We build and service machining lines for engine castings, and we make our own gauging stations. One station needs a twin-mandrel air gauging head on a powered feed slide. It enters two parallel bore lines of a casting that waits between two machine tools, reads the seat diameters and withdraws. Today an operator checks them by hand, and a worn tool is found too late.

Each line has four seats. The upper four are compared with each other, so they must be read at one stop. The lower four may be read in turn. The casting never arrives exactly in place, and now and then a bore is blocked. Coolant mist and chips are everywhere. The line's cabinet supplies 200 V three-phase and 24 V, and has room for a drive's electronics.

| Need | Target or limit |
|---|---|
| Volume | 12 a year |
| Build cost | about €40,000 each |
| Upper seats | Ø50.05; 50, 158, 250 and 352 mm behind the casting's face |
| Lower seats | Ø62.05; each 7 mm deeper |
| Free depth beyond the last seats | 40 mm |
| Bore axes above the machine's mounting face | 335 and 175 mm |
| Casting out of place | ±0.4 mm sideways and in height |
| Bores parallel to the feed | within 0.03 mm over the line |
| Measuring range | ±30 µm on diameter |
| Feed | 150 mm/s; 700 N continuous to pull out |
| Push on the casting by a blocked mandrel | 220 N at most |
| Gap to the casting when withdrawn | 100 mm at least |
| Cycle | 40 s |
| Compressed air | 5 bar; 6 m³/h at most |
| Room, doors shut | 1500 mm behind the casting's face, 550 wide, 850 high |
| Mass | 200 kg at most |

# The design

**How many measuring planes**

The upper line leaves no choice: four seats at one stop means four pairs of jets on one mandrel, at the seats' own spacing of 108, 92 and 102 mm. Below I can choose. Four more planes would make eight air channels. I estimate 0.8 m³/h for each, so eight would take 6.4 and break the 6 m³/h limit. One plane that stops in four seats makes five channels, and saves three sets of needle, venturi, sensor and tube. That serves the cost aim too.

The price is a feed that stops in four places, which rules out a plain air cylinder between two stops. I take a servo motor and a ball screw, with stops at 302, 194, 102 and 0 mm. Entering at 25 mm/s over the last 385 mm takes 15.4 s. The fast approach and return take about 4 s, which leaves 20 s for four readings.

**Fitting it into the station**

A pusher behind the housing is too long. Withdrawn, the housing's rear stands about 1130 mm behind the casting's face, and a pusher body as long as its 485 mm stroke brings that past 1600. So the slide lies under the housing. The air converter's cabinet is 172 mm deep. It stands on top of the housing, where it adds nothing to the 462 mm width.

The bed is 20 mm S235 plate with two windows, which take out 10 kg. Two size 20 rails lie 190 mm apart. With both mandrels out in front, I estimate the 130 kg head's centre of mass 75 mm ahead of the front carriages. The carriages are 170 mm apart, so each front one carries 640 × 245 / 170 = 920 N and each rear one is pulled up with 280 N. A 700 N pull on the upper mandrel adds 600 N to each, still light duty against a rating of about 17 kN. A sheet cover roofs screw and rails over the whole stroke, and the saddles reach up round it to the housing's foot.

The 400 W motor gives 1.27 N m. On a 10 mm lead at 90 % that is 2π × 1.27 × 0.9 / 0.01 = 718 N, and 150 mm/s needs only 900 rpm. A pair of angular contact bearings at the motor end takes the thrust; the front bearing floats. Rubber buffers stop the nut bracket before the nut can meet a bearing block. The motor has a holding brake.

**A bore that is blocked**

Limiting the motor to 200 N is not enough. The head carries ½ × 130 × 0.15² = 1.5 J at full speed, and stopping that within 1 mm means 1.5 kN on the casting. So each mandrel hangs on a Ø30 quill that can retreat 15 mm through two ball bushes against a coil spring. The spring has 4.5 mm wire, a 44 mm outside diameter and 24 coils, which makes 2.8 N/mm. Wound down 50 mm it holds 140 N, and at the stop about 185 N. A switch on the quill's tail loses its target within 2 mm and stops the feed. I estimate 8.5 mm more for a 20 ms delay and braking.

**A casting that is out of place**

The mandrel must shift, but should it also tilt? The lower head is only 54 mm long and sits in one seat at a time. On a tilting joint, nothing would hold its long shank level between seats. So the float only shifts. The quill's flange lies between two rings of fourteen 8 mm balls on hardened washers. A bronze cross disc lets the mandrel move 0.5 mm each way in both directions and stops it turning.

Four radial springs of 20 N/mm centre each mandrel. The top one is longer and carries the mandrel: above, (3.9 − 0.8) × 20 = 62 N, its own weight. The seat therefore feels mostly the centring force. At the end of the float that is 2 × 20 × 0.5 = 20 N from the two springs in line, and an estimated 30 N with the side stiffness of the other two. The overhang of the lower mandrel loads the balls to an estimated 3400 MPa, so quill and washers are hard.

The mandrels also droop by roughly 1 mrad. Fine screws beside the clamp screws of each mount set that out, and two jack screws per mount set height and side position.

**Reading the diameter**

Each plane has two opposed jets, so what one gap gains by a side shift the other loses. The 1.2 mm jets lie under the guide surface, where the bore does not rub them: 0.05 mm in the lower head, and 0.035 mm in the upper mandrel, whose guide is ground to Ø49.97. In a nominal bore each gap is 0.075 mm, and the two together open 2 × π × 1.2 × 0.075 = 0.57 mm². At 40 µm oversize that is 0.72 mm². The venturi's 1 mm throat has 0.79 mm², so within the range the jets govern. A needle ahead of each venturi sets its gain, and a sensor reads the throat.

The upper mandrel and the lower head are 16MnCr5, case-hardened and ground, because they slide in the bores. The lower shank touches no bore, so it is 42CrMo4, turned and left unhardened. The head comes off it with one set screw. Side windows in the upper mandrel give access to the fittings inside.

**Made twelve times a year**

A cast housing would need a pattern that twelve a year hardly pay for. I weld it from laser-cut S235, with 10 mm walls on a 25 mm foot, and relieve its stress. Then the foot's seats are milled and the front wall is faced square to them; that wall stands 1 mm proud so that the cutter meets nothing else. Round pieces are turned, and ground only where they guide, fit or set a height. The converter's manifold is one milled aluminium block. Cabinet, door and way cover are folded sheet. Motor, screw, rails, bushes, sensors and fittings are bought.

**Lines, assembly and service**

Air hose, gauge cable and both crash leads cross the stroke in an energy chain on the far side, and end at one connector on the bed. Five air tubes and the lead of a temperature probe run from the mandrels over the front plate or round its near edge, down beside the cabinet and up through its floor, with slack for the retreat.

The slide is built first, then the welded housing goes on. Mounts, quills and floats are built onto the 25 mm front plate on the bench. Four tie rods carry that plate home, and their nuts are reached through the rear opening. The crash springs follow; a nut on each keeper winds its spring down and lets it off again. The mandrels come next, each drawn on by a threaded collar, so either can be changed without opening its float. Cabinet, door and rear cover come last.

**Check against the brief**

- Seats and axes: met; the jets stand at the given depths with the axes at 335 and 175 mm. The tips reach 23 mm past the last upper plane and 26 mm past the lower; 10 mm further, at the buffer, both are within the free 40 mm.
- Casting out of place: met, ±0.5 mm against ±0.4 mm.
- Parallel bores: to be tested. In seats 30 µm undersize the upper mandrel's Ø49.97 guide has 50.02 − 49.97 = 0.05 mm of clearance for the 0.03 mm allowed, but only after careful levelling. At Ø50 it would have just 0.02 mm there and could jam, because the float cannot correct an angle. In a nominal seat the mandrel can lie (50.05 − 49.97) / 2 = 0.04 mm off centre, so the setting rings must also be read while pushed to one side. Straightness and the tilt from the centring force must fit into the 0.02 mm left, which is to be worked out.
- Range: ±40 µm by estimate; to be tested with setting rings.
- Feed: speed met, 150 mm/s. The screw gives 718 N, only 18 N over the need, and wipers, nut and chain will probably drag more. So the 700 N is not shown: that drag is to be worked out, and above 18 N a stronger motor fitted.
- Push: about 185 N at the spring's stop, and 200 N if the motor goes on to its limit. That is only 20 N below the 220 N allowed and rests on the amplifier, so it is to be measured. The first knock will probably exceed it: the spring's preload takes 140 N of the 220 N, so even at 25 mm/s the lower mandrel's 7.6 kg need at least 220 × 7.6 × 0.025² / 80² = 0.16 mm of springy give. A yielding tip or a slower entry is to be worked out, and the stopping distance tested.
- Withdrawn gap: met, 100 mm after the 485 mm stroke and 125 mm at the limit switch.
- Cycle: travel takes about 20 s; the settling time of the readings is to be tested.
- Air: 4 m³/h by estimate with the jets in their seats. Withdrawn, the open jets take more: the throats then govern, and 4 × 0.79 / 0.57 = 5.5 m³/h. That is why the regulator is set to 2.2 bar. At 3 bar, in absolute pressure, it would be 5.5 × 4 / 3.2 = 6.9 m³/h, which breaks the limit; the lower setting costs a fifth of the gain. The limit is still to be tested there.
- Room: met, 1322 × 462 × 745 mm of 1500 × 550 × 850 mm.
- Mist and chips: not shown. Covers, wipers and seals are drawn, but only the jets' air can clean the seats. If it fails to do so in a test, a blow-off must be added.
- Mass: met; the drawn parts come to about 185 kg of the 200 kg allowed, against a first estimate of 170 kg.
- Cost: not costed; to be priced against the €40,000 before release. The single lower plane, the welded housing and the bought slide parts serve it.

Two more weak spots remain. If both bores are blocked at slow entry, the two preloads together exceed the 200 N limit. The head then simply stalls, and the amplifier has to report it. And the deepest gauging stop lies only 4 mm from its limit switch, so the switches need careful setting.

design.py (build123d, millimetres) builds the pieces and their assembly, and ends with product, the parts list, where each made piece names the folder of its shop programs. Its other words: bodies: what moves as one, the first standing still; joins: how the copies of a body hold; joints: a tree, each at 0 in the pose drawn; stops: copies that meet at the end of a range; loops: pins that close a linkage; couples: gears, screws, belts and cables; springs: their two ends; cables: drawn only; order: each copy with the way it comes from, and how far; show: about six seconds of the product at work; stands: false if it is held, hung or bolted down; mounted: what a wall, door or bench holds; part_of: the larger machine; yearly: how many are made in a year; spec: the ratings, loads, sizes and flows of such a product; drives: what moves each axis; tools: tool points with their payload; unit: two parts of one bought reducer or screw. Part 1 of 4:

FILE: design.py
"""Twin-mandrel in-line air gauging head on its feed slide.

x runs along the mandrels toward the housing, from the face of the front plate.
Each mandrel floats on a quill, and each quill can retreat in its mount against a spring.
"""
import math
from dataclasses import dataclass
from functools import cache
from itertools import accumulate, pairwise

from build123d import *


PX, NX, PY, NY, PZ, NZ = (1, 0, 0), (-1, 0, 0), (0, 1, 0), (0, -1, 0), (0, 0, 1), (0, 0, -1)
SIDES = (-1, 1)
LOW = (Align.CENTER, Align.CENTER, Align.MIN)

# ------------------------------------------------------------------ shop standards
COARSE = {3: 0.5, 4: 0.7, 5: 0.8, 6: 1, 8: 1.25, 10: 1.5, 12: 1.75}
CLEARANCE = {3: 3.4, 4: 4.5, 5: 5.5, 6: 6.6, 8: 9, 10: 11, 12: 13.5}
COUNTERBORE = {5: 9.5, 6: 11, 8: 14.5}
CAP_HEAD = {3: (5.5, 2.5), 4: (7, 3), 5: (8.5, 4), 6: (10, 5), 8: (13, 6), 10: (16, 8), 12: (18, 10)}  # ISO 4762: head, key
G18, G14 = (9.728, 0.907), (13.157, 1.337)  # ISO 228 G1/8 and G1/4: major diameter, pitch
POINT = 0.3  # a drill's point, in diameters
LEAD_IN, ROOT_R = 0.5, 0.5  # chamfer at a mouth; radius at the shoulder of a hardened piece
TIGHT, SLIP = -0.02, 0.02  # reamed holes for ISO 2338 dowels

# ------------------------------------------------------------------ axes
FEED_RANGE = (-10, 520)  # from buffer to buffer; the slide lies under and behind the foot
FEED_LIMITS = (-4, 510)  # where the overtravel switches trip; the foremost gauging stop is at 0
RETREAT, FLOAT = 15, 0.5
UPPER_Z, LOWER_Z = 335, 175
AXES_Z = (UPPER_Z, LOWER_Z)

# ------------------------------------------------------------------ slide
BED_X, BED_Y, BED_T, ANCHOR_Y = (155, 960), (-150, 250), 20, 130
SEAT_DEPTH, SEAT_R = 1, 8
SEAT_Z = BED_T - SEAT_DEPTH
BED_WINDOWS, BED_WINDOW_HALF, BED_WINDOW_R = ((255, 530), (570, 845)), 60, 20
DOWEL_D, DOWEL_L = 6, 20  # locate both bearing blocks, the nut bracket and the motor plate
RAIL_Y, RAIL_W, RAIL_H, RAIL_L, RAIL_PITCH, RAIL_END = 95, 20, 17.5, 800, 60, 10  # size 20 profile rail, ISO 12090
RAIL_SINK, RAIL_SEAT_W = 8.5, 20.2
RAIL_HOLES_X = [RAIL_END + k * RAIL_PITCH for k in range(RAIL_L // RAIL_PITCH + 1)]
CARRIAGE_L, CARRIAGE_W, CARRIAGE_H, CARRIAGE_HOLES = 77.5, 44, 30, (36, 32)
SADDLE_X, SADDLE_L, SADDLE_T, SADDLE_SINK = 295, 260, 16, 5
SADDLE_Y, RISER_W = (-27, 60), 30  # outward from the rail; the riser reaches up round the way cover to the foot
CARRIAGE_SEAT_W, CARRIAGE_SEAT_DEPTH = 44.1, 3
CARRIAGE_AT, FOOT_BOLTS_AT = 85, 105  # each way from the saddle's middle
SADDLE_Z, RISER_Y = SEAT_Z + CARRIAGE_H, RAIL_Y + SADDLE_Y[1] - RISER_W / 2
SCREW_Z, SCREW_D, SCREW_LEAD, JOURNAL_D, SCREW_END_D = 45, 20, 10, 15, 12
BALL_NUT_D, BALL_NUT_L, BALL_NUT_FLANGE, BALL_NUT_PCD = 36, 47, 10, 47  # DIN 69051 form B
BRACKET_T, BRACKET_HALF, BRACKET_BOTTOM = 30, 64, 22
BRACKET_ARM, BRACKET_ARM_T, BRACKET_BOLT_Y, BRACKET_DOWEL_Y = 112, 14, 101, 80  # its arms lie on both saddles
BRACKET_X = (SADDLE_X - BRACKET_T / 2, SADDLE_X + BRACKET_T / 2)
BUFFER_D, BUFFER_L, BUFFER_STUD, BUFFER_Y = 30, 40, 20, 48  # 140 N/mm each: peak thrust at full speed takes 16 of the 23 before the nut
END_BLOCK_X = BRACKET_X[0] + FEED_RANGE[0] - BUFFER_L
FIXED_BLOCK_X = BRACKET_X[1] + FEED_RANGE[1] + BUFFER_L
BLOCK_T, BLOCK_HALF, BLOCK_TOP, BLOCK_BOLT_Y, BLOCK_DOWEL_Y, BLOCK_SINK, BLOCK_THROAT = 30, 64, 37, 29, 56, 9, 26
BEARING_D, BEARING_W, BEARING_SEAT = 32, 9, 17.7  # 6002 and 7002; the rear pair stands 0.3 proud, so that its cover clamps it
END_BEARING_X, FIXED_BEARING_X = END_BLOCK_X - 23, FIXED_BLOCK_X + BLOCK_T - BEARING_SEAT
CAP_SIZE, CAP_T, CAP_BOLTS, CAP_BORE, CAP_R = 42, 4, 30, 27, 4
LOCKNUT_X, LOCKNUT_L = FIXED_BEARING_X + 2 * BEARING_W, 14
CAPS_X = (END_BLOCK_X - BLOCK_T, LOCKNUT_X)  # the front bearing floats behind its cover
MOTOR_PLATE_T, MOTOR_PLATE_HALF, MOTOR_PLATE_H, MOTOR_PLATE_BOLT_Y, MOTOR_PLATE_DOWEL_Y = 12, 65, 80, 54, 38
MOTOR_X, MOTOR_SIZE, MOTOR_L, MOTOR_FLANGE = BED_X[1] + MOTOR_PLATE_T, 60, 135, 7
MOTOR_PILOT, MOTOR_PCD, MOTOR_SHAFT, MOTOR_SHAFT_L = 50, 70, 14, 30  # 60 mm servo flange
COUPLING_L, COUPLING_HUB, SPIDER_T, SPIDER_BORE = 35, 11, 10, 10.5  # size 14 jaw coupling; each shaft ends flush with its hub, clear of the spider
COUPLING_X = MOTOR_X - MOTOR_SHAFT_L + COUPLING_HUB - COUPLING_L
WAY_COVER_X, WAY_COVER_HALF, WAY_COVER_LIP, WAY_COVER_APRON, WAY_COVER_BOLT_Y = (132, MOTOR_X), 122, 15, 58, 48
LIMIT_X = (SADDLE_X - SADDLE_L / 2 + FEED_LIMITS[0], SADDLE_X + SADDLE_L / 2 + FEED_LIMITS[1])  # each sees an end of the far saddle
LIMIT_Y, LIMIT_Z, LIMIT_GAP, LIMIT_SHIFT, LIMIT_SETTING = 170, 58, 1.5, 9, 5  # a slot, off the bracket's middle, sets each switch 5 either way
ANGLE_T, ANGLE_R, ANGLE_W, ANGLE_FOOT, ANGLE_H, ANGLE_BOLTS = 4, 4, 48, 30, 48, (16, 21)
CHAIN_Y, CHAIN_BEND_X, CHAIN_R = 215, 280, 60  # energy chain on the far side; its bend faces forward
LINKS, LYING_LINKS, BEND_LINKS = 13, 7, 4  # in all, with both ends; on the bed and in the bend, as drawn
LINK_W, LINK_H, LINK_INSIDE, LINK_PIN, LINK_BAR = 54, 35, (38, 25), 10, 9
LINK_TURN = 180 / BEND_LINKS
LINK_PITCH = 2 * CHAIN_R * math.sin(math.radians(LINK_TURN / 2))
CHAIN_END_T, CHAIN_BOLTS = 2, 20
CHAIN_Z = BED_T + CHAIN_END_T + LINK_H / 2
CHAIN_ENDS_X = [CHAIN_BEND_X + k * LINK_PITCH for k in (LYING_LINKS, LINKS - LYING_LINKS - BEND_LINKS)]  # the screws of the fixed and of the moving end
CHAIN_ARM_W, CHAIN_ARM_Y, CHAIN_ARM_BOLTS_Y = 30, (125, 242), (134, 162)
CONNECTOR_AT, CONNECTOR_SIZE, CONNECTOR_BOLTS, CONNECTOR_GLAND_L = (770, CHAIN_Y), (76, 56, 55), 92, 20
CONNECTOR_GLANDS = [(y, z) for z in (18, 40) for y in (16, -16)]  # four in each end; the socket faces outward
EARTH_AT, TERMINAL_T, TERMINAL_L = (885, 185), 1, 20
LEAD_D, LEAD_Y, LEAD_REACH, LEAD_CLIPS_X, CLIP_T = 3, 176, 12, (250, 450, 640), 1.5

# ------------------------------------------------------------------ housing
PLATE_HALF, PLATE_T, PLATE_Z, PLATE_HOLE = 120, 25, (105, 425), 63
TOP_Z = PLATE_Z[1]
REAR_X = 425
HOUSING_X = PLATE_T + 1  # the front wall stands 1 proud of the rest, and is faced after welding
FOOT_Y, FOOT_Z, FOOT_T = (-212, 172), 90, 25
FLOOR_Z = FOOT_Z + FOOT_T
FOOT_JACK_X, FOOT_JACK_IN, REST_Y = 54, 15, (-183, 145)
CLIP_AT, CLIP_REACH, HOSE_D = (260, 145), 14, 10
BUNDLE_AT, BUNDLE_D, BUNDLE_REACH = (17, -45), 12, 12  # a white clip on the plate holds the blue lines down, under the door's swing
WALL, HOUSING_HALF = 10, 117
INNER_HALF, DECK_Z = HOUSING_HALF - WALL, TOP_Z - WALL
SLOT_X, SLOT_H, SLOT_Z = (58, 270), 68, (UPPER_Z + LOWER_Z) / 2
SCUPPER_X, SCUPPER_D = 225, 16  # lets coolant out of the housing, clear of the slide
PLATE_BOLT_Y, PLATE_BOLTS_Z, PLATE_DOWELS = 85, (140, 370), ((80, 205), (-80, 325))
TIE_ROD_L, TIE_ROD_IN, TIE_WASHER_T = 315, 13, 2  # four rods in the plate carry it home; their nuts lie behind the bulkhead, in reach of the rear opening
FRONT_WALL_HOLE, CLAMP_SINK = 66, (18, 5)
BULKHEAD_X, BULKHEAD_HOLE, SEAT_PCD = 302, 64, 84
COVER_T, COVER_BOLTS_Z, CRASH_GLAND_AT = 2, (150, 390), (80, SLOT_Z)
GROMMET_AT, GROMMET_HOLE, DECK_HOLE = (170, 20), 25, 36

# ------------------------------------------------------------------ mount and crash retreat
HUB_D, HUB_X, FLANGE_D, FLANGE_T, MOUNT_PCD, MOUNT_SINK = 58, -50, 92, 14, 76, 6.5
SLEEVE_D, SLEEVE_X, MOUNT_WAIST = 60, 90, 33
BUSH_D, BUSH_L, BUSH_IN = 40, 50, (5, 2)  # KH3050 linear ball bush; the V-ring retreats into the room before the front one
JACK_R, JACK_L, JACK_T, JACK_BOLTS, JACK_SINK, JACK_X = (51, 67), 56, 18, 38, 5.5, -FLANGE_T / 2
JACK_ANGLES = (0, 90)  # above and on the near side
JACK_HOLE = 7.5  # round each M6 screw of mount and jack, so that the mount can be set 0.75 each way
LEVEL_THREAD, LEVEL_L, LEVEL_TURN = (6, 0.5), 12, 22.5  # beside each clamp screw a fine screw pushes on the plate, and sets the mandrel parallel to the feed
QUILL_D, QUILL_PLAY, TAIL_D, TAIL_L = 30, 0.01, 20, 22  # h6, as the ball bushes want
ROD_COLLAR_D, ROD_COLLAR_L, ROD_D, ROD_TAIL_D, CROSS_PIN_X, GUIDE_PIN_R = 60, 24, 32, 20, 102, 25
SPRING_X = (SLEEVE_X + ROD_COLLAR_L, BULKHEAD_X + WALL)
CRASH_SPRING = dict(wire=4.5, outer=44, active_coils=24, free_length=248, fitted_length=SPRING_X[1] - SPRING_X[0])  # 140 N, and 185 N at the stop
SEAT_D, SEAT_T, SEAT_POCKET, SEAT_BORE = 98, 12, 46, 24
# A keeper on the rod's tail cages seat and spring; its nut winds the spring down and lets it off again. The switch in the keeper
# sees the seat at rest and loses it within 2 of retreat. From 150 mm/s, 20 ms of delay and braking at the 200 N limit take 8.5 more.
KEEPER_D, KEEPER_T, KEEPER_GAP, CRASH_SWITCH_R = 66, 10, 3, 24
STUD_L, STUD_IN = 90, 18

# ------------------------------------------------------------------ float, inside the housings
FLOAT_X, HEAD_D, HEAD_T = -98, 50, 18  # the quill's flange
BALL_D, BALL_PCD, BALLS = 8, 40.5, 14  # 3400 MPa under the lower mandrel's weight and its centring force
CAGE_D, CAGE_BORE, CAGE_T = 50.5, 31, 7.97  # just under the balls: a knock on a mandrel goes through the cage, and does not dent the races
CAGE_CHAMFER = 0.3  # on both edges of the bore: clears the radius at the root of the quill's flange over the whole float
CAGE_MOUTH, CAGE_POCKET_DEPTH = 7.2, 6  # a lip in each pocket keeps its ball, so that a row is handled as one
RACE_D, RACE_BORE, RACE_T, RACE_SINK = 47, 32, 3, 2.5  # GS81106 washer
HEAD_X = (FLOAT_X - HEAD_T / 2, FLOAT_X + HEAD_T / 2)
RACE_X = (HEAD_X[0] - BALL_D - RACE_T, HEAD_X[1] + BALL_D + RACE_T)  # the backs of both washers
CAGES_X = (HEAD_X[0] - BALL_D / 2, HEAD_X[1] + BALL_D / 2)
CHAMBER_D, CHAMBER_FLOOR, COVER_THREAD, COVER_BORE, FLOAT_END = 52, 4, (58, 1), 33, -68
COVER_PILOT_L, SPACER_D, SPACER_T = 5, 56.5, 1.5  # the cover is screwed home on a spacer, ground to the measured stack less 0.002
PIN_D, PIN_L, PIN_R, DISC_D, DISC_T, DISC_PLAY = 4, 10, 8, 30, 10.8, 0.05
POCKET_D, POCKET_R, SPRING_PLUG_THREAD, SPRING_PLUG_L, SPRING_PLUG_SLOT = 10.5, 13, (12, 1), 8, (2, 2.5)
FLOAT_SPRING = dict(wire=1.4, outer=9, active_coils=4.5, fitted_length=CHAMBER_D / 2 - POCKET_R)  # 20 N/mm
CENTRING_FREE, UPPER_LIFT_FREE, LOWER_LIFT_FREE = 13.8, 16.9, 17.6  # each top spring also carries its own mandrel, 62 N and 75 N
NOSE_X, NOSE_THREAD, SPIGOT_D, SPIGOT_L, CLOCK_R = -153, (64, 1.5), 36, 12, 22
BAR_FLANGE_D, BAR_FLANGE_T = 60, 5
HOLD_D, HOLD_DEPTH, SPANNER_ANGLES = 6, 5, (180, 270)  # a second hook spanner holds the housing while the collar is tightened, so that the pins take no torque

# ------------------------------------------------------------------ mandrels
BAR_D, GUIDE_D = 50, 49.97  # the upper mandrel is ground to GUIDE_D, 0.05 under the smallest seat; its jets are set from BAR_D
UPPER_TIP, UPPER_BORE, TIP_LEAD = -590, 30, (6, 42)
STATIONS = (-567, -465, -373, -265)
WINDOWS, WINDOW_W, WINDOW_FLOOR = ((-552, -480), (-450, -388), (-358, -280), (-250, -213)), 28, 4
VENT_D, VENT_ANGLE, VENT_L, VENT_SINK = 3, 40, 7, 1.5  # a short slit across each vent
EDGE_BREAK = 0.5  # round every opening in a guide diameter
UPPER_GLAND_X, UPPER_GLAND_SEAT, UPPER_GLAND_SPOT = -178, 21, 28
PLUG_D, PLUG_L, PLUG_PLAY = 31, 10, 0.04  # bonded, so that the ground nose keeps its size
JET_BAR_D, JET_BAR_FLAT, AIRWAY = 12, 4, 3
JET_BAR_STEP, JET_BAR_TAIL, JET_BAR_GRIP = 18, 10, 0.02  # each bar is held by its flat and pressed onto a ground shoulder in the far wall
JET_BORE, JET_FACE, JET_D, JET_H, JET_SET = 1.2, 2, 6, 3, 0.05
JET_SHANK, JET_SHANK_L, JET_GRIP, FEED_BORE = 4, 6, 0.015, 2  # each jet is ground to its height and pressed onto its shoulder
STEM_D, STEM_BOSS, STEM_L, STEM_BOSS_L, STEM_THREAD_L, STEM_FLATS = 8, 14, 41, 10, 4.5, 12
UPPER_COLLAR = dict(d=82, boss=62, front=-163, rear=-137.5)
UPPER_BODY = dict(d=80, front=-137, step=-89, neck=66, grooves=(-131, -124, -117), hold=-110)
LOWER_TIP, GAUGE_D, GAUGE_L, GAUGE_JET_X, NECK_D = -600, 62, 54, -574, 40
GAUGE_LEAD, GAUGE_LEAD_D = 4, (56, 58)  # the head finds a seat on its way in, and on its way out
SHANK_X, SHANK_SEAM, SHANK_SCREW_X = -538, -508, -521
SHANK_BORE, GAUGE_SPIGOT, GAUGE_SPIGOT_L, GAUGE_FLAT, EXHAUST_R, PROBE_R = 24, 25, 30, 11, 27, 9.5
LOWER_COLLAR = dict(d=72, boss=58, front=-165, rear=-142.5)
COLLAR_SEAM, SEAM_W, SEAM_DEPTH = -159, 1.3, 0.5  # a fine groove round the lower collar, as round the shank
LOWER_BODY = dict(d=68, front=-142, step=None, neck=68, grooves=(), hold=-130)
LOWER_GLAND_X, LOWER_GLAND_SEAT, LOWER_GLAND_SPOT = -130, 32, 23

# ------------------------------------------------------------------ cabinet
SHEET_T, SHEET_R, CORNER_GAP, LIP, DOOR_LIP = 1.5, 1.5, 0.2, 25, 10
BEND_R = SHEET_R + SHEET_T
CABINET_Y, CABINET_H = (-52, 120), 320
DOOR_Y, DOOR_Z = (-76, -57), (440, 740)
CABINET_L, CABINET_X = REAR_X - PLATE_T, (REAR_X + PLATE_T) / 2
CABINET_PLANE = Plane((CABINET_X, CABINET_Y[1], TOP_Z + CABINET_H / 2), x_dir=PX, z_dir=NY)
FLOOR_PLANE = Plane((CABINET_X, CABINET_Y[1], TOP_Z), x_dir=PX, z_dir=PZ)
DOOR_PLANE = Plane((CABINET_X, DOOR_Y[0], sum(DOOR_Z) / 2), x_dir=PX, z_dir=PY)
KNUCKLE_D, KNUCKLE_L, HINGE_L, HINGE_LEAF, HINGE_T = 5, 20, 280, 17.5, 1.2
DOOR_SWING, HINGE_LUG = 100, 6  # lugs on the door's knuckles meet the fixed leaf
HINGE_BOLTS, CLINCH_HOLE = [(13.5, z) for z in (-110, 0, 110)], 4.2  # from the pin's middle
HINGE_AT = (PLATE_T - KNUCKLE_D / 2, (CABINET_Y[0] + DOOR_Y[1]) / 2, sum(DOOR_Z) / 2)
LATCH_AT, LATCH_HOLE, LATCH_FLATS = (385, DOOR_Y[0], sum(DOOR_Z) / 2), 22.5, 20.2  # the usual cut-out of a quarter-turn latch
CAM_T, CAM_W, CAM_REACH, CAM_SQUARE = 3, 18, 21, 8
CAM_RAMP, CAM_RAMP_W, CAM_RAMP_ANGLE, CAM_BEND_R = 12, 16, 20, 3  # a bent wing draws the door onto its gasket in 30 degrees of turn
CAM_DEPTH = CABINET_Y[0] + SHEET_T - DOOR_Y[0]
GASKET_T, GASKET_OUT, GASKET_W = 7, 3, 8  # squeezed to 5 by the side lips of the door and by its top and bottom edges
SLOT_GASKET_T, SLOT_GASKET_H, SLOT_GASKET_HOLE = 2, 24, 13  # squeezed to 1.5 between manifold and wall
CABINET_BOLTS = [(x, y) for x in (130, 385) for y in (-10, 95)]
CHANNEL_Y, CHANNEL_PITCH, CHANNEL_Z, ACCESS_SLOT = 46, 26, 473, (11, 7)
CHANNELS = [k * CHANNEL_PITCH for k in range(-2, 3)]

# ------------------------------------------------------------------ converter, in the cabinet
MANIFOLD_AT = (28, CHANNEL_Y, CHANNEL_Z)  # its origin: the mouth of the middle channel
MANIFOLD_L, MANIFOLD_HALF, MANIFOLD_TOP, MANIFOLD_SINK = 65, 68, 13.5, 9
MANIFOLD_BOTTOM = TOP_Z + SHEET_T - CHANNEL_Z
GALLERY_X, NEEDLE_BORE, NEEDLE_THREAD = 24, 7, (10, 1)
VENTURI_X, VENTURI_L, THROAT_D, TAP_X, TAP_D = 31, 18, 1, 6.5, 0.8
VENTURI_BORES, VENTURI_PLAY = (9, 10), 0.08  # stepped, so that the front O-ring clears the sensor's hole
VENTURI_RINGS, NEEDLE_RING, RING_CORD, RING_GROOVE, RING_DEPTH = (2, 11), 16, 1.5, 2, 1.2
LOCK_RING_L, LOCK_RING_BORE, LOCK_RING_SLOT = 7.5, 4, (1.5, 1.5)  # clamps both halves of a venturi on their shoulder, whatever the fitting's length
SENSORS = [(VENTURI_X + TAP_X, y) for y in CHANNELS] + [(GALLERY_X, -CHANNEL_PITCH / 2)]
MANIFOLD_BOLTS = [(50, s * 1.5 * CHANNEL_PITCH) for s in SIDES]
BOARD_X, BOARD_HALF, BOARD_T, BOARD_LIFT = (2, 74), 66, 1.6, 5
BOARD_BOLTS, BOARD_TERMINAL = [(x, s * y) for x, y in ((8, 39), (55, 61)) for s in SIDES], (69, 44)
BOARD_BOLTS += [(VENTURI_X + TAP_X, y + CHANNEL_PITCH / 2) for y in CHANNELS[:-1]]  # a screw beside each sensor takes the 7 N of its port
REGULATOR_AT, REGULATOR_BOLTS, MODULE_AT, MODULE_BOLTS = (190, 610), 28, (330, 610), 100  # x, z on the far wall
HOSE_GLAND_AT, CABLE_GLAND_AT, GLAND_HOLE, FEED_TUBE_D = (50, 680), (80, 490), 16.2, 8


# ================================================================== holes and turned sections
@dataclass(frozen=True)
class Holes:
    """Like holes that go in at `places` along one way. `d` and `depth` are those of the drill's full diameter."""
    places: list
    along: tuple
    d: float
    depth: float
    through: bool = False
    flat: bool = False
    thread: tuple = None  # major diameter, pitch, depth
    fit: tuple = None  # reamed, bored or ground: diameter, depth
    sunk: tuple = None  # counterbore: diameter, depth
    lead: float = 0
    root: float = 0  # radius at the floor of the widest step

    def steps(self):
        return sorted([(s[0], s[-1]) for s in (self.sunk, self.thread, self.fit) if s] + [(self.d, self.depth)], reverse=True)


def drilled(d, places, along, depth, **more):
    return Holes(places, along, d, depth, **more)


def clear(m, places, along, depth, sink=0):
    return Holes(places, along, CLEARANCE[m], depth, through=True, sunk=(COUNTERBORE[m], sink) if sink else None)


def tapped(m, places, along, depth, through=False, drill_to=None, **more):
    d, pitch = m if isinstance(m, tuple) else (m, COARSE[m])
    core = round(d - pitch + 0.001, 1)
    return Holes(places, along, core, drill_to or depth + (0 if through else 2.5 * pitch), through=through, thread=(d, pitch, depth), **more)


def reamed(d, places, along, depth, through=False, drill_to=None, **more):
    return Holes(places, along, round(d - 0.2, 1), drill_to or depth + (0 if through else 1), through=through, fit=(d, depth), **more)


def section(outside, inside=()):
    """Half section of a turned piece about X. Corners are (x, diameter) or (x, diameter, chamfer), front to rear."""
    inner = broken(inside, -1) or [(outside[0][0], 0), (outside[-1][0], 0)]
    corners = [(x, d / 2) for x, d in broken(outside, 1) + inner[::-1]]
    return Face(Wire.make_polygon([c for k, c in enumerate(corners) if c != corners[k - 1]]))


def broken(corners, side):
    """The corners with their chamfers drawn in; side is 1 outside and -1 in a bore."""
    out = []
    for k, (x, d, *edge) in enumerate(corners):
        if not edge:
            out.append((x, d))
        elif k + 1 < len(corners) and corners[k + 1][0] > x:
            out += [(x, d - 2 * side * edge[0]), (x + edge[0], d)]
        else:
            out += [(x - edge[0], d), (x, d - 2 * side * edge[0])]
    return out


def drill(*tables):
    """Cuts the holes into the part that is being built."""
    for holes in tables:
        corners, reached = [], 0
        for d, depth in holes.steps():
            if depth > reached:
                corners, reached = corners + [(reached, d), (depth, d)], depth
        if holes.lead:
            corners[0] = (0, corners[0][1] + 2 * holes.lead)
            corners.insert(1, (holes.lead, corners[1][1]))
        if not (holes.through or holes.flat):
            corners.append((reached + POINT * holes.d, 0))
        half = section(corners)
        if holes.root:
            d, depth = holes.steps()[0]
            half = half.fillet_2d(holes.root, half.vertices().sort_by_distance((depth, d / 2))[:1])
        room = Solid.revolve(half, 360, Axis.X).rotate(Axis.Y, -90)
        add([room.moved(Plane(p, z_dir=holes.along).location) for p in holes.places], mode=Mode.SUBTRACT)


def radial(angle):
    """Outward from a mandrel's axis, at an angle from the top toward the near side."""
    return (0, round(-math.sin(math.radians(angle)), 9), round(math.cos(math.radians(angle)), 9))


def inward(angle):
    return radial(angle + 180)


def polar(x, r, angle, z=0):
    return (x, r * radial(angle)[1], z + r * radial(angle)[2])


def square(x, pcd, z=0):
    return [polar(x, pcd / 2, a, z) for a in (45, 135, 225, 315)]


def block(x, y, z, mode=Mode.ADD):
    """A box between two values of x, of y and of z."""
    with Locations((sum(x) / 2, sum(y) / 2, sum(z) / 2)):
        Box(x[1] - x[0], y[1] - y[0], z[1] - z[0], mode=mode)


def both(half):
    return (-half, half)


def hexagon(plane, across):
    return plane * Face(Wire.make_polygon([Vector(across / math.sqrt(3), 0).rotate(Axis.Z, 60 * k) for k in range(6)]))


def roots(part, *corners):
    """The edges of a turned piece at these corners of its outline."""
    return part.edges().filter_by(GeomType.CIRCLE).filter_by(lambda e: any(abs(e.radius - d / 2) + abs(e.arc_center.X - x) < 1e-6 for x, d in corners))


def turned(outside, inside=(), holes=()):
    with BuildPart() as part:
        revolve(section(outside, inside), Axis.X)
        drill(*holes)
    return part.part


# ================================================================== slide
RAIL_BOLTS = [(BED_X[0] + x, s * RAIL_Y) for s in SIDES for x in RAIL_HOLES_X]
BLOCKS_X = (END_BLOCK_X - BLOCK_T / 2, FIXED_BLOCK_X + BLOCK_T / 2)
BLOCK_BOLTS = [(x, s * BLOCK_BOLT_Y) for x in BLOCKS_X for s in SIDES]
BLOCK_DOWELS = [(x, s * BLOCK_DOWEL_Y) for x in BLOCKS_X for s in SIDES]
LIMIT_BOLTS = [(x + LIMIT_SHIFT + s * ANGLE_BOLTS[0] / 2, LIMIT_Y - ANGLE_BOLTS[1]) for x in LIMIT_X for s in SIDES]
CONNECTOR_LUGS = [(CONNECTOR_AT[0] + s * CONNECTOR_BOLTS / 2, CONNECTOR_AT[1]) for s in SIDES]
LEAD_CLIPS = [(x, LEAD_Y - LEAD_REACH) for x in LEAD_CLIPS_X]
FIXED_END_BOLTS, MOVING_END_BOLTS = [[(x, CHAIN_Y + y) for y in both(CHAIN_BOLTS / 2)] for x in CHAIN_ENDS_X]
MOTOR_PLATE_BOLTS, MOTOR_PLATE_DOWELS = [[(s * y, BED_T / 2) for s in SIDES] for y in (MOTOR_PLATE_BOLT_Y, MOTOR_PLATE_DOWEL_Y)]
BED_SEATS = [((BED_X[0] - 2 * SEAT_R, BED_X[1] + 2 * SEAT_R), (y - RAIL_SEAT_W / 2, y + RAIL_SEAT_W / 2)) for y in both(RAIL_Y)]
BED_SEATS += [((x - 20, x + 20), both(BLOCK_HALF + SEAT_R)) for x in BLOCKS_X]
BED_ANCHORS = clear(12, [(x, s * ANCHOR_Y, BED_T) for x in (220, 540, 860) for s in SIDES], NZ, BED_T)
BED_HOLES = [tapped(5, [(x, y, SEAT_Z) for x, y in RAIL_BOLTS], NZ, 10),
             tapped(8, [(x, y, SEAT_Z) for x, y in BLOCK_BOLTS], NZ, SEAT_Z, through=True),
             reamed(DOWEL_D + TIGHT, [(x, y, SEAT_Z) for x, y in BLOCK_DOWELS], NZ, DOWEL_L / 2),
             tapped(5, [(x, y, BED_T) for x, y in LIMIT_BOLTS + CONNECTOR_LUGS + LEAD_CLIPS + FIXED_END_BOLTS + [EARTH_AT]], NZ, 11)]
BED_END_HOLES = [tapped(8, [(BED_X[1], y, z) for y, z in MOTOR_PLATE_BOLTS], NX, 17),
                 reamed(DOWEL_D + TIGHT, [(BED_X[1], y, z) for y, z in MOTOR_PLATE_DOWELS], NX, DOWEL_L / 2 + 1, drill_to=DOWEL_L / 2 + 1)]


def patch(x, y, r, plane):
    """A rectangle with round corners between two values of the plane's x and y."""
    face = Face.make_rect(x[1] - x[0], y[1] - y[0])
    return plane * Pos(sum(x) / 2, sum(y) / 2) * face.fillet_2d(r, face.vertices())


def make_bed():
    with BuildPart() as part:
        block(BED_X, BED_Y, (0, BED_T))
        extrude([patch(x, both(BED_WINDOW_HALF), BED_WINDOW_R, Plane.XY) for x in BED_WINDOWS], BED_T, mode=Mode.SUBTRACT)
        extrude([patch(x, y, SEAT_R, Plane.XY.offset(SEAT_Z)) for x, y in BED_SEATS], SEAT_DEPTH, mode=Mode.SUBTRACT)
        drill(BED_ANCHORS, *BED_END_HOLES, *BED_HOLES)
    return part.part


CARRIAGE_BOLTS = [(a * CARRIAGE_HOLES[0] / 2, b * CARRIAGE_HOLES[1] / 2) for a in SIDES for b in SIDES]
SADDLE_BOLTS = [(s * CARRIAGE_AT + x, y) for s in SIDES for x, y in CARRIAGE_BOLTS]
RISER_H = FOOT_Z + SEAT_DEPTH - SADDLE_Z
SADDLE_HOLES = [clear(5, [(x, y, SADDLE_T) for x, y in SADDLE_BOLTS], NZ, SADDLE_T, SADDLE_SINK),
                tapped(8, [(0, BRACKET_BOLT_Y - RAIL_Y, SADDLE_T)], NZ, SADDLE_T, through=True),
                reamed(DOWEL_D + TIGHT, [(0, BRACKET_DOWEL_Y - RAIL_Y, SADDLE_T)], NZ, DOWEL_L / 2),
                tapped(12, [(x, RISER_Y - RAIL_Y, RISER_H) for x in both(FOOT_BOLTS_AT)], NZ, 21)]


def make_saddle():
    with BuildPart() as part:
        block(both(SADDLE_L / 2), SADDLE_Y, (-CARRIAGE_SEAT_DEPTH, SADDLE_T))
        block(both(SADDLE_L / 2), (SADDLE_Y[1] - RISER_W, SADDLE_Y[1]), (SADDLE_T, RISER_H))
        block(both(SADDLE_L), both(CARRIAGE_SEAT_W / 2), (-CARRIAGE_SEAT_DEPTH, 0), Mode.SUBTRACT)
        drill(*SADDLE_HOLES)
    return part.part


BLOCK_Z = (SEAT_Z - SCREW_Z, BLOCK_TOP)
CAP_PLACES = [(a * CAP_BOLTS / 2, b * CAP_BOLTS / 2) for a in SIDES for b in SIDES]
BLOCK_HOLES = [Holes([(BLOCK_T, 0, 0)], NX, BLOCK_THROAT, BLOCK_T, through=True, fit=(BEARING_D, BEARING_SEAT), lead=LEAD_IN),
               tapped(4, [(BLOCK_T, y, z) for y, z in CAP_PLACES], NX, 8),
               tapped(8, [(0, s * BUFFER_Y, 0) for s in SIDES], PX, BUFFER_STUD + 2),
               clear(8, [(BLOCK_T / 2, s * BLOCK_BOLT_Y, BLOCK_TOP) for s in SIDES], NZ, BLOCK_Z[1] - BLOCK_Z[0], BLOCK_SINK),
               tapped(5, [(BLOCK_T / 2, s * WAY_COVER_BOLT_Y, BLOCK_TOP) for s in SIDES], NZ, 11),
               reamed(DOWEL_D + SLIP, [(BLOCK_T / 2, s * BLOCK_DOWEL_Y, BLOCK_Z[0]) for s in SIDES], PZ, DOWEL_L / 2 + 1, lead=LEAD_IN)]


def make_bearing_block():
    with BuildPart() as part:
        block((0, BLOCK_T), both(BLOCK_HALF), BLOCK_Z)
        drill(*BLOCK_HOLES)
    return part.part


def make_bearing_cover():
    with BuildPart() as part:
        with BuildSketch():
            RectangleRounded(CAP_SIZE, CAP_SIZE, CAP_R)
            Circle(CAP_BORE / 2, mode=Mode.SUBTRACT)
            with Locations(CAP_PLACES):
                Circle(CLEARANCE[4] / 2, mode=Mode.SUBTRACT)
        extrude(amount=CAP_T)
    return part.part


MOTOR_PLATE_HOLES = [Holes([(MOTOR_PLATE_T, 0, SCREW_Z)], NX, MOTOR_PILOT, MOTOR_PLATE_T, through=True, fit=(MOTOR_PILOT + 0.03, MOTOR_PLATE_T), lead=LEAD_IN),
                     tapped(5, square(MOTOR_PLATE_T, MOTOR_PCD, SCREW_Z), NX, MOTOR_PLATE_T, through=True),
                     clear(8, [(MOTOR_PLATE_T, y, z) for y, z in MOTOR_PLATE_BOLTS], NX, MOTOR_PLATE_T),
                     reamed(DOWEL_D + SLIP, [(0, y, z) for y, z in MOTOR_PLATE_DOWELS], PX, MOTOR_PLATE_T, through=True, lead=LEAD_IN)]


def make_motor_plate():
    with BuildPart() as part:
        block((0, MOTOR_PLATE_T), both(MOTOR_PLATE_HALF), (0, MOTOR_PLATE_H))
        drill(*MOTOR_PLATE_HOLES)
    return part.part


BRACKET_Z = [z - SCREW_Z for z in (BRACKET_BOTTOM, SADDLE_Z + SADDLE_T, SADDLE_Z + SADDLE_T + BRACKET_ARM_T)]  # its bottom, the seat of its arms, its top
BRACKET_BOLTS, BRACKET_DOWELS = [[(SADDLE_X, s * y) for s in SIDES] for y in (BRACKET_BOLT_Y, BRACKET_DOWEL_Y)]
BRACKET_HOLES = [drilled(BALL_NUT_D + 0.3, [(BRACKET_T, 0, 0)], NX, BRACKET_T, through=True, lead=LEAD_IN),  # the nut is clamped last, on the screw's line
                 tapped(6, square(BRACKET_T, BALL_NUT_PCD), NX, 13),
                 clear(8, [(BRACKET_T / 2, y, BRACKET_Z[2]) for _, y in BRACKET_BOLTS], NZ, BRACKET_ARM_T, BLOCK_SINK),
                 reamed(DOWEL_D + SLIP, [(BRACKET_T / 2, y, BRACKET_Z[1]) for _, y in BRACKET_DOWELS], PZ, BRACKET_ARM_T, through=True, lead=LEAD_IN)]


def make_nut_bracket():
    with BuildPart() as part:
        block((0, BRACKET_T), both(BRACKET_HALF), BRACKET_Z[:2])
        block((0, BRACKET_T), both(BRACKET_ARM), BRACKET_Z[1:])
        drill(*BRACKET_HOLES)
    return part.part


ANGLE_HOLES = clear(5, [(s * ANGLE_BOLTS[0] / 2, ANGLE_BOLTS[1], 0) for s in SIDES], PZ, ANGLE_T)
ANGLE_SLOT, ANGLE_SLOT_AT = (8.4 + 2 * LIMIT_SETTING, 8.4), (LIMIT_SHIFT, LIMIT_Z - BED_T)


def make_switch_bracket():
    with BuildPart() as part:
        with BuildSketch(Plane.YZ) as angle:
            Polygon((0, 0), (ANGLE_FOOT, 0), (ANGLE_FOOT, ANGLE_T), (ANGLE_T, ANGLE_T), (ANGLE_T, ANGLE_H), (0, ANGLE_H), align=None)
            fillet(angle.vertices().sort_by_distance((ANGLE_T, ANGLE_T))[0], ANGLE_R)
            fillet(angle.vertices().filter_by(lambda v: abs(v.X) + abs(v.Y) < 0.01), ANGLE_R + ANGLE_T)
        extrude(amount=ANGLE_W / 2, both=True)
        with BuildSketch(Plane.XZ):
            with Locations(ANGLE_SLOT_AT):
                SlotOverall(*ANGLE_SLOT)
        extrude(amount=-ANGLE_T, mode=Mode.SUBTRACT)
        drill(ANGLE_HOLES)
    return part.part


CHAIN_ARM_T = BED_T + 2 * CHAIN_R - FLOOR_Z
CHAIN_ARM_BOLTS = [(CHAIN_ENDS_X[1], y) for y in CHAIN_ARM_BOLTS_Y]
CHAIN_ARM_HOLES = [clear(6, [(0, y, CHAIN_ARM_T) for _, y in CHAIN_ARM_BOLTS], NZ, CHAIN_ARM_T), tapped(5, [(0, y, CHAIN_ARM_T) for _, y in MOVING_END_BOLTS], NZ, 11)]


def make_chain_arm():
    with BuildPart() as part:
        block(both(CHAIN_ARM_W / 2), CHAIN_ARM_Y, (0, CHAIN_ARM_T))
        drill(*CHAIN_ARM_HOLES)
    return part.part


# ================================================================== housing: one weldment, and the front plate
FOOT_BOLTS = [(SADDLE_X + x, s * RISER_Y) for x in both(FOOT_BOLTS_AT) for s in SIDES]
REST_PLACES = [(HOUSING_X, y, FOOT_Z + FOOT_T / 2) for y in REST_Y]
FOOT_SEATS = [((SADDLE_X - SADDLE_L / 2 - 10, REAR_X + 2 * SEAT_R), (y - RISER_W / 2 - 0.1, y + RISER_W / 2 + 0.1)) for y in both(RISER_Y)]
FOOT_JACKS = tapped(10, [(FOOT_JACK_X, FOOT_Y[0] + FOOT_JACK_IN, FLOOR_Z), (FOOT_JACK_X, FOOT_Y[1] - FOOT_JACK_IN, FLOOR_Z),
                         (REAR_X + HOUSING_X - FOOT_JACK_X, FOOT_Y[0] + FOOT_JACK_IN, FLOOR_Z)], NZ, FOOT_T, through=True)
FOOT_HOLES = [FOOT_JACKS,
              clear(12, [(x, y, FLOOR_Z) for x, y in FOOT_BOLTS], NZ, FOOT_T),
              tapped(6, [(x, y, FLOOR_Z) for x, y in CHAIN_ARM_BOLTS], NZ, 13),
              tapped(5, [(*CLIP_AT, FLOOR_Z)], NZ, 11),
              tapped(6, REST_PLACES, PX, 14)]


def make_foot():
    with BuildPart() as part:
        block((HOUSING_X, REAR_X), FOOT_Y, (FOOT_Z, FLOOR_Z))
        extrude([patch(x, y, SEAT_R, Plane.XY.offset(FOOT_Z)) for x, y in FOOT_SEATS], SEAT_DEPTH, mode=Mode.SUBTRACT)
        drill(*FOOT_HOLES)
    return part.part


SIDE_HOLES = tapped(5, [(REAR_X, 0, z) for z in COVER_BOLTS_Z], NX, 11)


def make_side_wall():
    with BuildPart() as part:
        block((HOUSING_X, REAR_X), both(WALL / 2), (FLOOR_Z, TOP_Z))
        with BuildSketch(Plane.XZ):
            with Locations((sum(SLOT_X) / 2, SLOT_Z)):
                SlotOverall(SLOT_X[1] - SLOT_X[0], SLOT_H)
            with Locations((SCUPPER_X, FLOOR_Z)):
                Circle(SCUPPER_D / 2)
        extrude(amount=WALL, both=True, mode=Mode.SUBTRACT)
        drill(SIDE_HOLES)
    return part.part


PLATE_BOLTS = [(s * PLATE_BOLT_Y, z) for z in PLATE_BOLTS_Z for s in SIDES]
FRONT_WALL_CUTS = drilled(FRONT_WALL_HOLE, [(0, 0, z) for z in AXES_Z], PX, WALL, through=True)
FRONT_WALL_BOLTS = drilled(CLEARANCE[10], [(0, y, z) for y, z in PLATE_BOLTS], PX, WALL, through=True, sunk=CLAMP_SINK)  # sunk for the screws that hold the weldment while it is faced
FRONT_WALL_HOLES = reamed(8 + TIGHT, [(0, y, z) for y, z in PLATE_DOWELS], PX, WALL, through=True)
BULKHEAD_CUTS = drilled(BULKHEAD_HOLE, [(0, 0, z) for z in AXES_Z], PX, WALL, through=True)
BULKHEAD_HOLES = [drilled(CLEARANCE[10], [(0, y, z) for y, z in PLATE_BOLTS], PX, WALL, through=True, lead=2),  # they guide the tie rods in
                  tapped(6, [p for z in AXES_Z for p in square(WALL, SEAT_PCD, z)], NX, WALL, through=True)]


def cross_wall(*holes):
    with BuildPart() as part:
        block((0, WALL), both(INNER_HALF), (FLOOR_Z, DECK_Z))
        drill(*holes)
    return part.part


def make_front_wall():
    return cross_wall(FRONT_WALL_CUTS, FRONT_WALL_BOLTS, FRONT_WALL_HOLES)


def make_bulkhead():
    return cross_wall(BULKHEAD_CUTS, *BULKHEAD_HOLES)


MANIFOLD_FEET = [(MANIFOLD_AT[0] + x, MANIFOLD_AT[1] + y) for x, y in MANIFOLD_BOLTS]
DECK_Y = (CABINET_Y[0], INNER_HALF)  # the gap on the near side lets the tubes down
DECK_CUT = drilled(DECK_HOLE, [(*GROMMET_AT, TOP_Z)], NZ, WALL, through=True)
DECK_HOLES = tapped(6, [(x, y, TOP_Z) for x, y in CABINET_BOLTS + MANIFOLD_FEET], NZ, WALL, through=True)


def make_deck():
    with BuildPart() as part:
        block((HOUSING_X, REAR_X), DECK_Y, (DECK_Z, TOP_Z))
        drill(DECK_CUT, DECK_HOLES)
    return part.part


COVER_BOLTS = [(s * (HOUSING_HALF - WALL / 2), z) for s in SIDES for z in COVER_BOLTS_Z]
REAR_COVER_Z = (FLOOR_Z + 1, TOP_Z)
REAR_COVER_CUTS = [clear(5, [(0, y, z) for y, z in COVER_BOLTS], PX, COVER_T), drilled(GLAND_HOLE, [(0, *CRASH_GLAND_AT)], PX, COVER_T, through=True)]


def make_rear_cover():
    with BuildPart() as part:
        block((0, COVER_T), both(PLATE_HALF), REAR_COVER_Z)
        drill(*REAR_COVER_CUTS)
    return part.part


def jack_bolts(x, angle, z=0):
    return [tuple(Vector(polar(x, sum(JACK_R) / 2, angle, z)) + Vector(radial(angle + 90)) * (s * JACK_BOLTS / 2)) for s in SIDES]


PLATE_FRONT_HOLES = [drilled(PLATE_HOLE, [(0, 0, z) for z in AXES_Z], PX, PLATE_T, through=True),
                     tapped(6, [p for z in AXES_Z for p in square(0, MOUNT_PCD, z)], PX, PLATE_T, through=True),
                     tapped(5, [p for z in AXES_Z for a in JACK_ANGLES for p in jack_bolts(0, a, z)], PX, 10)]
PLATE_REAR_HOLES = [tapped(10, [(PLATE_T, y, z) for y, z in PLATE_BOLTS], NX, TIE_ROD_IN + 2.5),
                    reamed(8 + SLIP, [(PLATE_T, y, z) for y, z in PLATE_DOWELS], NX, 12, lead=LEAD_IN)]
BUNDLE_BOLT = (BUNDLE_AT[0] - BUNDLE_REACH, BUNDLE_AT[1], TOP_Z)
PLATE_TOP_HOLE = tapped(5, [BUNDLE_BOLT], NZ, 11)


def make_front_plate():
    with BuildPart() as part:
        block((0, PLATE_T), both(PLATE_HALF), PLATE_Z)
        drill(*PLATE_FRONT_HOLES, *PLATE_REAR_HOLES, PLATE_TOP_HOLE)
    return part.part


# ================================================================== mount and crash retreat
BUSH_X = (HUB_X + BUSH_IN[0], SLEEVE_X - BUSH_IN[1] - BUSH_L)
MOUNT_OUT = [(HUB_X, HUB_D, 1.5), (-FLANGE_T, HUB_D), (-FLANGE_T, FLANGE_D, 1), (0, FLANGE_D, 0.5), (0, SLEEVE_D), (SLEEVE_X, SLEEVE_D, 1)]
MOUNT_IN = [(HUB_X, BUSH_D, 1), (BUSH_X[0] + BUSH_L, BUSH_D), (BUSH_X[0] + BUSH_L, MOUNT_WAIST), (BUSH_X[1], MOUNT_WAIST), (BUSH_X[1], BUSH_D), (SLEEVE_X, BUSH_D, 1)]
MOUNT_BOLT_HOLES = Holes(square(-FLANGE_T, MOUNT_PCD), PX, JACK_HOLE, FLANGE_T, through=True, sunk=(12, MOUNT_SINK))
LEVEL_PLACES = [polar(-FLANGE_T, MOUNT_PCD / 2, a - LEVEL_TURN) for a in (45, 135, 225, 315)]
MOUNT_LEVEL_HOLES = tapped(LEVEL_THREAD, LEVEL_PLACES, PX, FLANGE_T, through=True)
MOUNT_HOLES = [reamed(5 + TIGHT, [(SLEEVE_X, 0, GUIDE_PIN_R)], NX, 10),
               *[tapped(6, [polar(JACK_X, FLANGE_D / 2, a)], inward(a), 12) for a in JACK_ANGLES]]


def make_mount():
    return turned(MOUNT_OUT, MOUNT_IN, [MOUNT_BOLT_HOLES, MOUNT_LEVEL_HOLES, *MOUNT_HOLES])


JACK_CHAMFER = 3
JACK_HOLES = [clear(5, jack_bolts(-JACK_T, 0), PX, JACK_T, JACK_SINK), drilled(JACK_HOLE, [(JACK_X, 0, JACK_R[1])], NZ, JACK_R[1] - JACK_R[0], through=True)]


def make_jack_block():
    with BuildPart() as part:
        block((-JACK_T, 0), both(JACK_L / 2), JACK_R)
        chamfer(part.edges().filter_by(Axis.X), JACK_CHAMFER)
        drill(*JACK_HOLES)
    return part.part


SPRING_ANGLES = (0, 90, 180, 270)
QUILL_OUT = [(HEAD_X[0], HEAD_D, 0.5), (HEAD_X[1], HEAD_D, 0.5), (HEAD_X[1], QUILL_D - QUILL_PLAY), (SLEEVE_X, QUILL_D - QUILL_PLAY, 1),
             (SLEEVE_X, TAIL_D - 0.03), (SLEEVE_X + TAIL_L, TAIL_D - 0.03, 1)]
QUILL_POCKETS = [drilled(POCKET_D, [polar(FLOAT_X, HEAD_D / 2, a)], inward(a), HEAD_D / 2 - POCKET_R, flat=True, root=ROOT_R) for a in SPRING_ANGLES]
QUILL_PINS = reamed(PIN_D + TIGHT, [(HEAD_X[0], s * PIN_R, 0) for s in SIDES], PX, PIN_L / 2)
QUILL_CROSS = reamed(6 + SLIP, [(CROSS_PIN_X, -TAIL_D / 2, 0)], PY, TAIL_D, through=True)


def make_quill():
    with BuildPart() as part:
        revolve(section(QUILL_OUT), Axis.X)
        fillet(roots(part, QUILL_OUT[2], QUILL_OUT[4]), ROOT_R)
        drill(*QUILL_POCKETS, QUILL_PINS, QUILL_CROSS)
    return part.part


SEAT_END = SPRING_X[1] + SEAT_T
KEEPER_X = (SEAT_END + KEEPER_GAP, SEAT_END + KEEPER_GAP + KEEPER_T)
ROD_OUT = [(SLEEVE_X, ROD_COLLAR_D, 1), (SPRING_X[0], ROD_COLLAR_D, 1), (SPRING_X[0], ROD_D), (SPRING_X[1] - RETREAT, ROD_D, 1),
           (SPRING_X[1] - RETREAT, ROD_TAIL_D), (KEEPER_X[0], ROD_TAIL_D, 1)]
ROD_IN = [(SLEEVE_X, TAIL_D, LEAD_IN), (SPRING_X[0], TAIL_D), (SPRING_X[0], 0), (KEEPER_X[0], 0)]
ROD_HOLES = [drilled(5.2, [(SLEEVE_X, 0, GUIDE_PIN_R)], PX, ROD_COLLAR_L, through=True),
             reamed(6 + TIGHT, [(CROSS_PIN_X, -ROD_COLLAR_D / 2, 0)], PY, ROD_COLLAR_D, through=True),
             tapped(10, [(KEEPER_X[0], 0, 0)], NX, STUD_IN + 2.5)]


def make_spring_rod():
    return turned(ROD_OUT, ROD_IN, ROD_HOLES)


SEAT_OUT = [(BULKHEAD_X, BULKHEAD_HOLE - 0.5, 1), (SPRING_X[1], BULKHEAD_HOLE - 0.5), (SPRING_X[1], SEAT_D, 0.5), (SEAT_END, SEAT_D, 1)]
SEAT_IN = [(BULKHEAD_X, SEAT_POCKET, 1), (SPRING_X[1], SEAT_POCKET), (SPRING_X[1], SEAT_BORE, LEAD_IN), (SEAT_END, SEAT_BORE)]
SEAT_HOLES = clear(6, square(SEAT_END, SEAT_PCD), NX, SEAT_T)


def make_spring_seat():
    return turned(SEAT_OUT, SEAT_IN, [SEAT_HOLES])


KEEPER_OUT = [(x, KEEPER_D, LEAD_IN) for x in KEEPER_X]
KEEPER_BORE = drilled(10.2, [(KEEPER_X[1], 0, 0)], NX, KEEPER_T, through=True)
KEEPER_THREAD = tapped((12, 1), [(KEEPER_X[1], CRASH_SWITCH_R, 0)], NX, KEEPER_T, through=True)

def make_spring_keeper():
    return turned(KEEPER_OUT, holes=[KEEPER_BORE, KEEPER_THREAD])


def coil(wire, outer, fitted_length, **_):
    with BuildPart() as part:
        Cylinder(outer / 2, fitted_length, align=LOW)
        Cylinder(outer / 2 - wire, fitted_length, align=LOW, mode=Mode.SUBTRACT)
    return part.part


def make_crash_spring():
    return coil(**CRASH_SPRING)


def make_upper_lift_spring():
    return coil(**FLOAT_SPRING)


def make_lower_lift_spring():
    return coil(**FLOAT_SPRING)


def make_centring_spring():
    return coil(**FLOAT_SPRING)


# ================================================================== float
DISC_X = (RACE_X[0] + HEAD_X[0]) / 2
DISC_OUT = [(-DISC_T / 2, DISC_D, LEAD_IN), (DISC_T / 2, DISC_D, LEAD_IN)]
DISC_SLOT = (PIN_D + 2 * FLOAT, PIN_D + DISC_PLAY)  # its ends limit the float


def make_cross_disc():
    with BuildPart() as part:
        revolve(section(DISC_OUT), Axis.X)
        with BuildSketch(Plane.YZ):
            with PolarLocations(PIN_R, 4):
                SlotOverall(*DISC_SLOT)
        extrude(amount=DISC_T, both=True, mode=Mode.SUBTRACT)
    return part.part


CAGE_OUT, CAGE_IN = [[(x, *corner) for x in both(CAGE_T / 2)] for corner in ((CAGE_D,), (CAGE_BORE, CAGE_CHAMFER))]
BALL_ANGLES = [360 * k / BALLS for k in range(BALLS)]
CAGE_POCKETS = drilled(CAGE_MOUTH, [polar(CAGE_T / 2, BALL_PCD / 2, a) for a in BALL_ANGLES], NX, CAGE_T, through=True, sunk=(BALL_D + 0.1, CAGE_POCKET_DEPTH))


def make_ball_cage():
    return turned(CAGE_OUT, CAGE_IN, [CAGE_POCKETS])


SPRING_PLUG_OUT = [(0, SPRING_PLUG_THREAD[0], 0.7), (SPRING_PLUG_L, SPRING_PLUG_THREAD[0], 0.7)]


def make_spring_plug():
    with BuildPart() as part:
        revolve(section(SPRING_PLUG_OUT), Axis.X)
        block((SPRING_PLUG_L - SPRING_PLUG_SLOT[1], SPRING_PLUG_L), both(SPRING_PLUG_THREAD[0]), both(SPRING_PLUG_SLOT[0] / 2), Mode.SUBTRACT)
    return part.part


RELIEF_W, GROOVE_W, GROOVE_DEPTH = 3, 2, 1
COVER_X = RACE_X[1] - RACE_SINK
COVER_SHOULDER = COVER_X + COVER_PILOT_L
CHAMBER_X = (RACE_X[0] + RACE_SINK, COVER_SHOULDER - SPACER_T)
HOUSING_FRONT_IN = [(NOSE_X, SPIGOT_D, 1), (RACE_X[0] - CHAMBER_FLOOR, SPIGOT_D), (RACE_X[0] - CHAMBER_FLOOR, 0)]
HOUSING_REAR_IN = [(RACE_X[0], 0), (RACE_X[0], RACE_D + 0.1), (CHAMBER_X[0], RACE_D + 0.1, LEAD_IN), (CHAMBER_X[0], CHAMBER_D), (CHAMBER_X[1], CHAMBER_D, 0.3),
                   (CHAMBER_X[1], COVER_THREAD[0] + 0.6), (CHAMBER_X[1] + RELIEF_W, COVER_THREAD[0] + 0.6), (CHAMBER_X[1] + RELIEF_W, COVER_THREAD[0]), (FLOAT_END, COVER_THREAD[0], 0.3)]
HOUSING_PINS = [reamed(PIN_D + TIGHT, [(RACE_X[0], 0, s * PIN_R) for s in SIDES], NX, CHAMBER_FLOOR, through=True),
                reamed(PIN_D + TIGHT, [(NOSE_X, 0, CLOCK_R)], PX, 6)]
LOWER_GLAND_HOLE = tapped((16, 1.5), [(LOWER_GLAND_X, -LOWER_BODY["d"] / 2, 0)], PY, (LOWER_BODY["d"] - SPIGOT_D) / 2 + 2.5, through=True,
                          sunk=(LOWER_GLAND_SPOT, LOWER_BODY["d"] / 2 - LOWER_GLAND_SEAT))


def housing_outline(d, front, step, neck, **_):
    rear = [(step, d, 2), (step, neck)] if step else []
    return [(NOSE_X, NOSE_THREAD[0], 1.2), (front, NOSE_THREAD[0]), (front, d, 0.5), *rear, (FLOAT_END, neck, 1.5)]


def housing_grooves(d, front, grooves, **_):
    """(from x, to x, root diameter) of the thread's relief and of the grip grooves."""
    return [(front - RELIEF_W, front, NOSE_THREAD[0] - 2.4), *[(x, x + GROOVE_W, d - 2 * GROOVE_DEPTH) for x in grooves]]


def housing_holes(d, hold, **_):
    """For the spring plugs, and for the spanner that holds the housing."""
    plugs = [tapped(SPRING_PLUG_THREAD, [polar(FLOAT_X, d / 2, a)], inward(a), (d - CHAMBER_D) / 2 + 1, through=True) for a in SPRING_ANGLES]
    return plugs + [drilled(HOLD_D, [polar(hold, d / 2, a)], inward(a), HOLD_DEPTH) for a in SPANNER_ANGLES]


def groove(x0, x1, root, outer):
    return section([(x0, outer + 1), (x1, outer + 1)], [(x0, root), (x1, root)])


def float_housing(body, *holes):
    with BuildPart() as part:
        revolve(section(housing_outline(**body), HOUSING_FRONT_IN + HOUSING_REAR_IN), Axis.X)
        revolve([groove(*g, body["d"]) for g in housing_grooves(**body)], Axis.X, mode=Mode.SUBTRACT)
        drill(*HOUSING_PINS, *housing_holes(**body), *holes)
    return part.part


def make_upper_housing():
    return float_housing(UPPER_BODY)


def make_lower_housing():
    return float_housing(LOWER_BODY, LOWER_GLAND_HOLE)


FLOAT_COVER_OUT = [(COVER_X, CHAMBER_D - 0.02, LEAD_IN), (COVER_SHOULDER, CHAMBER_D - 0.02), (COVER_SHOULDER, COVER_THREAD[0], 0.6), (FLOAT_END, COVER_THREAD[0], 0.8)]
FLOAT_COVER_IN = [(COVER_X, RACE_D + 0.1, LEAD_IN), (RACE_X[1], RACE_D + 0.1), (RACE_X[1], COVER_BORE), (FLOAT_END, COVER_BORE)]
FLOAT_COVER_HOLES = drilled(4, [(FLOAT_END, s * 23.5, 0) for s in SIDES], NX, 5)  # for a face spanner


def make_float_cover():
    return turned(FLOAT_COVER_OUT, FLOAT_COVER_IN, [FLOAT_COVER_HOLES])


SPACER_OUT, SPACER_IN = [[(x, d) for x in (0, SPACER_T)] for d in (SPACER_D, CHAMBER_D + 0.2)]


def make_cover_spacer():
    return turned(SPACER_OUT, SPACER_IN)


LIP_X, COLLAR_RELIEF_W = NOSE_X - BAR_FLANGE_T, 5


def collar_outline(d, boss, front, rear):
    return [(front, boss, 0.5), (front + 3, boss), (front + 3, d, 1), (rear, d, 0.5)]


def collar_bore(front, rear, **_):
    relief = NOSE_THREAD[0] + 0.6
    return [(front, BAR_D + 2 * ROOT_R), (LIP_X, BAR_D + 2 * ROOT_R), (LIP_X, relief), (LIP_X + COLLAR_RELIEF_W, relief), (LIP_X + COLLAR_RELIEF_W, NOSE_THREAD[0]), (rear, NOSE_THREAD[0], 0.3)]


def collar_holes(d, **_):
    """For a hook spanner, below and on the far side."""
    return [drilled(4, [polar(LIP_X + COLLAR_RELIEF_W / 2, d / 2, a)], inward(a), (d - NOSE_THREAD[0]) / 2, through=True) for a in SPANNER_ANGLES]


def make_upper_collar():
    return turned(collar_outline(**UPPER_COLLAR), collar_bore(**UPPER_COLLAR), collar_holes(**UPPER_COLLAR))


COLLAR_GROOVE = (COLLAR_SEAM, COLLAR_SEAM + SEAM_W, LOWER_COLLAR["d"] - 2 * SEAM_DEPTH)
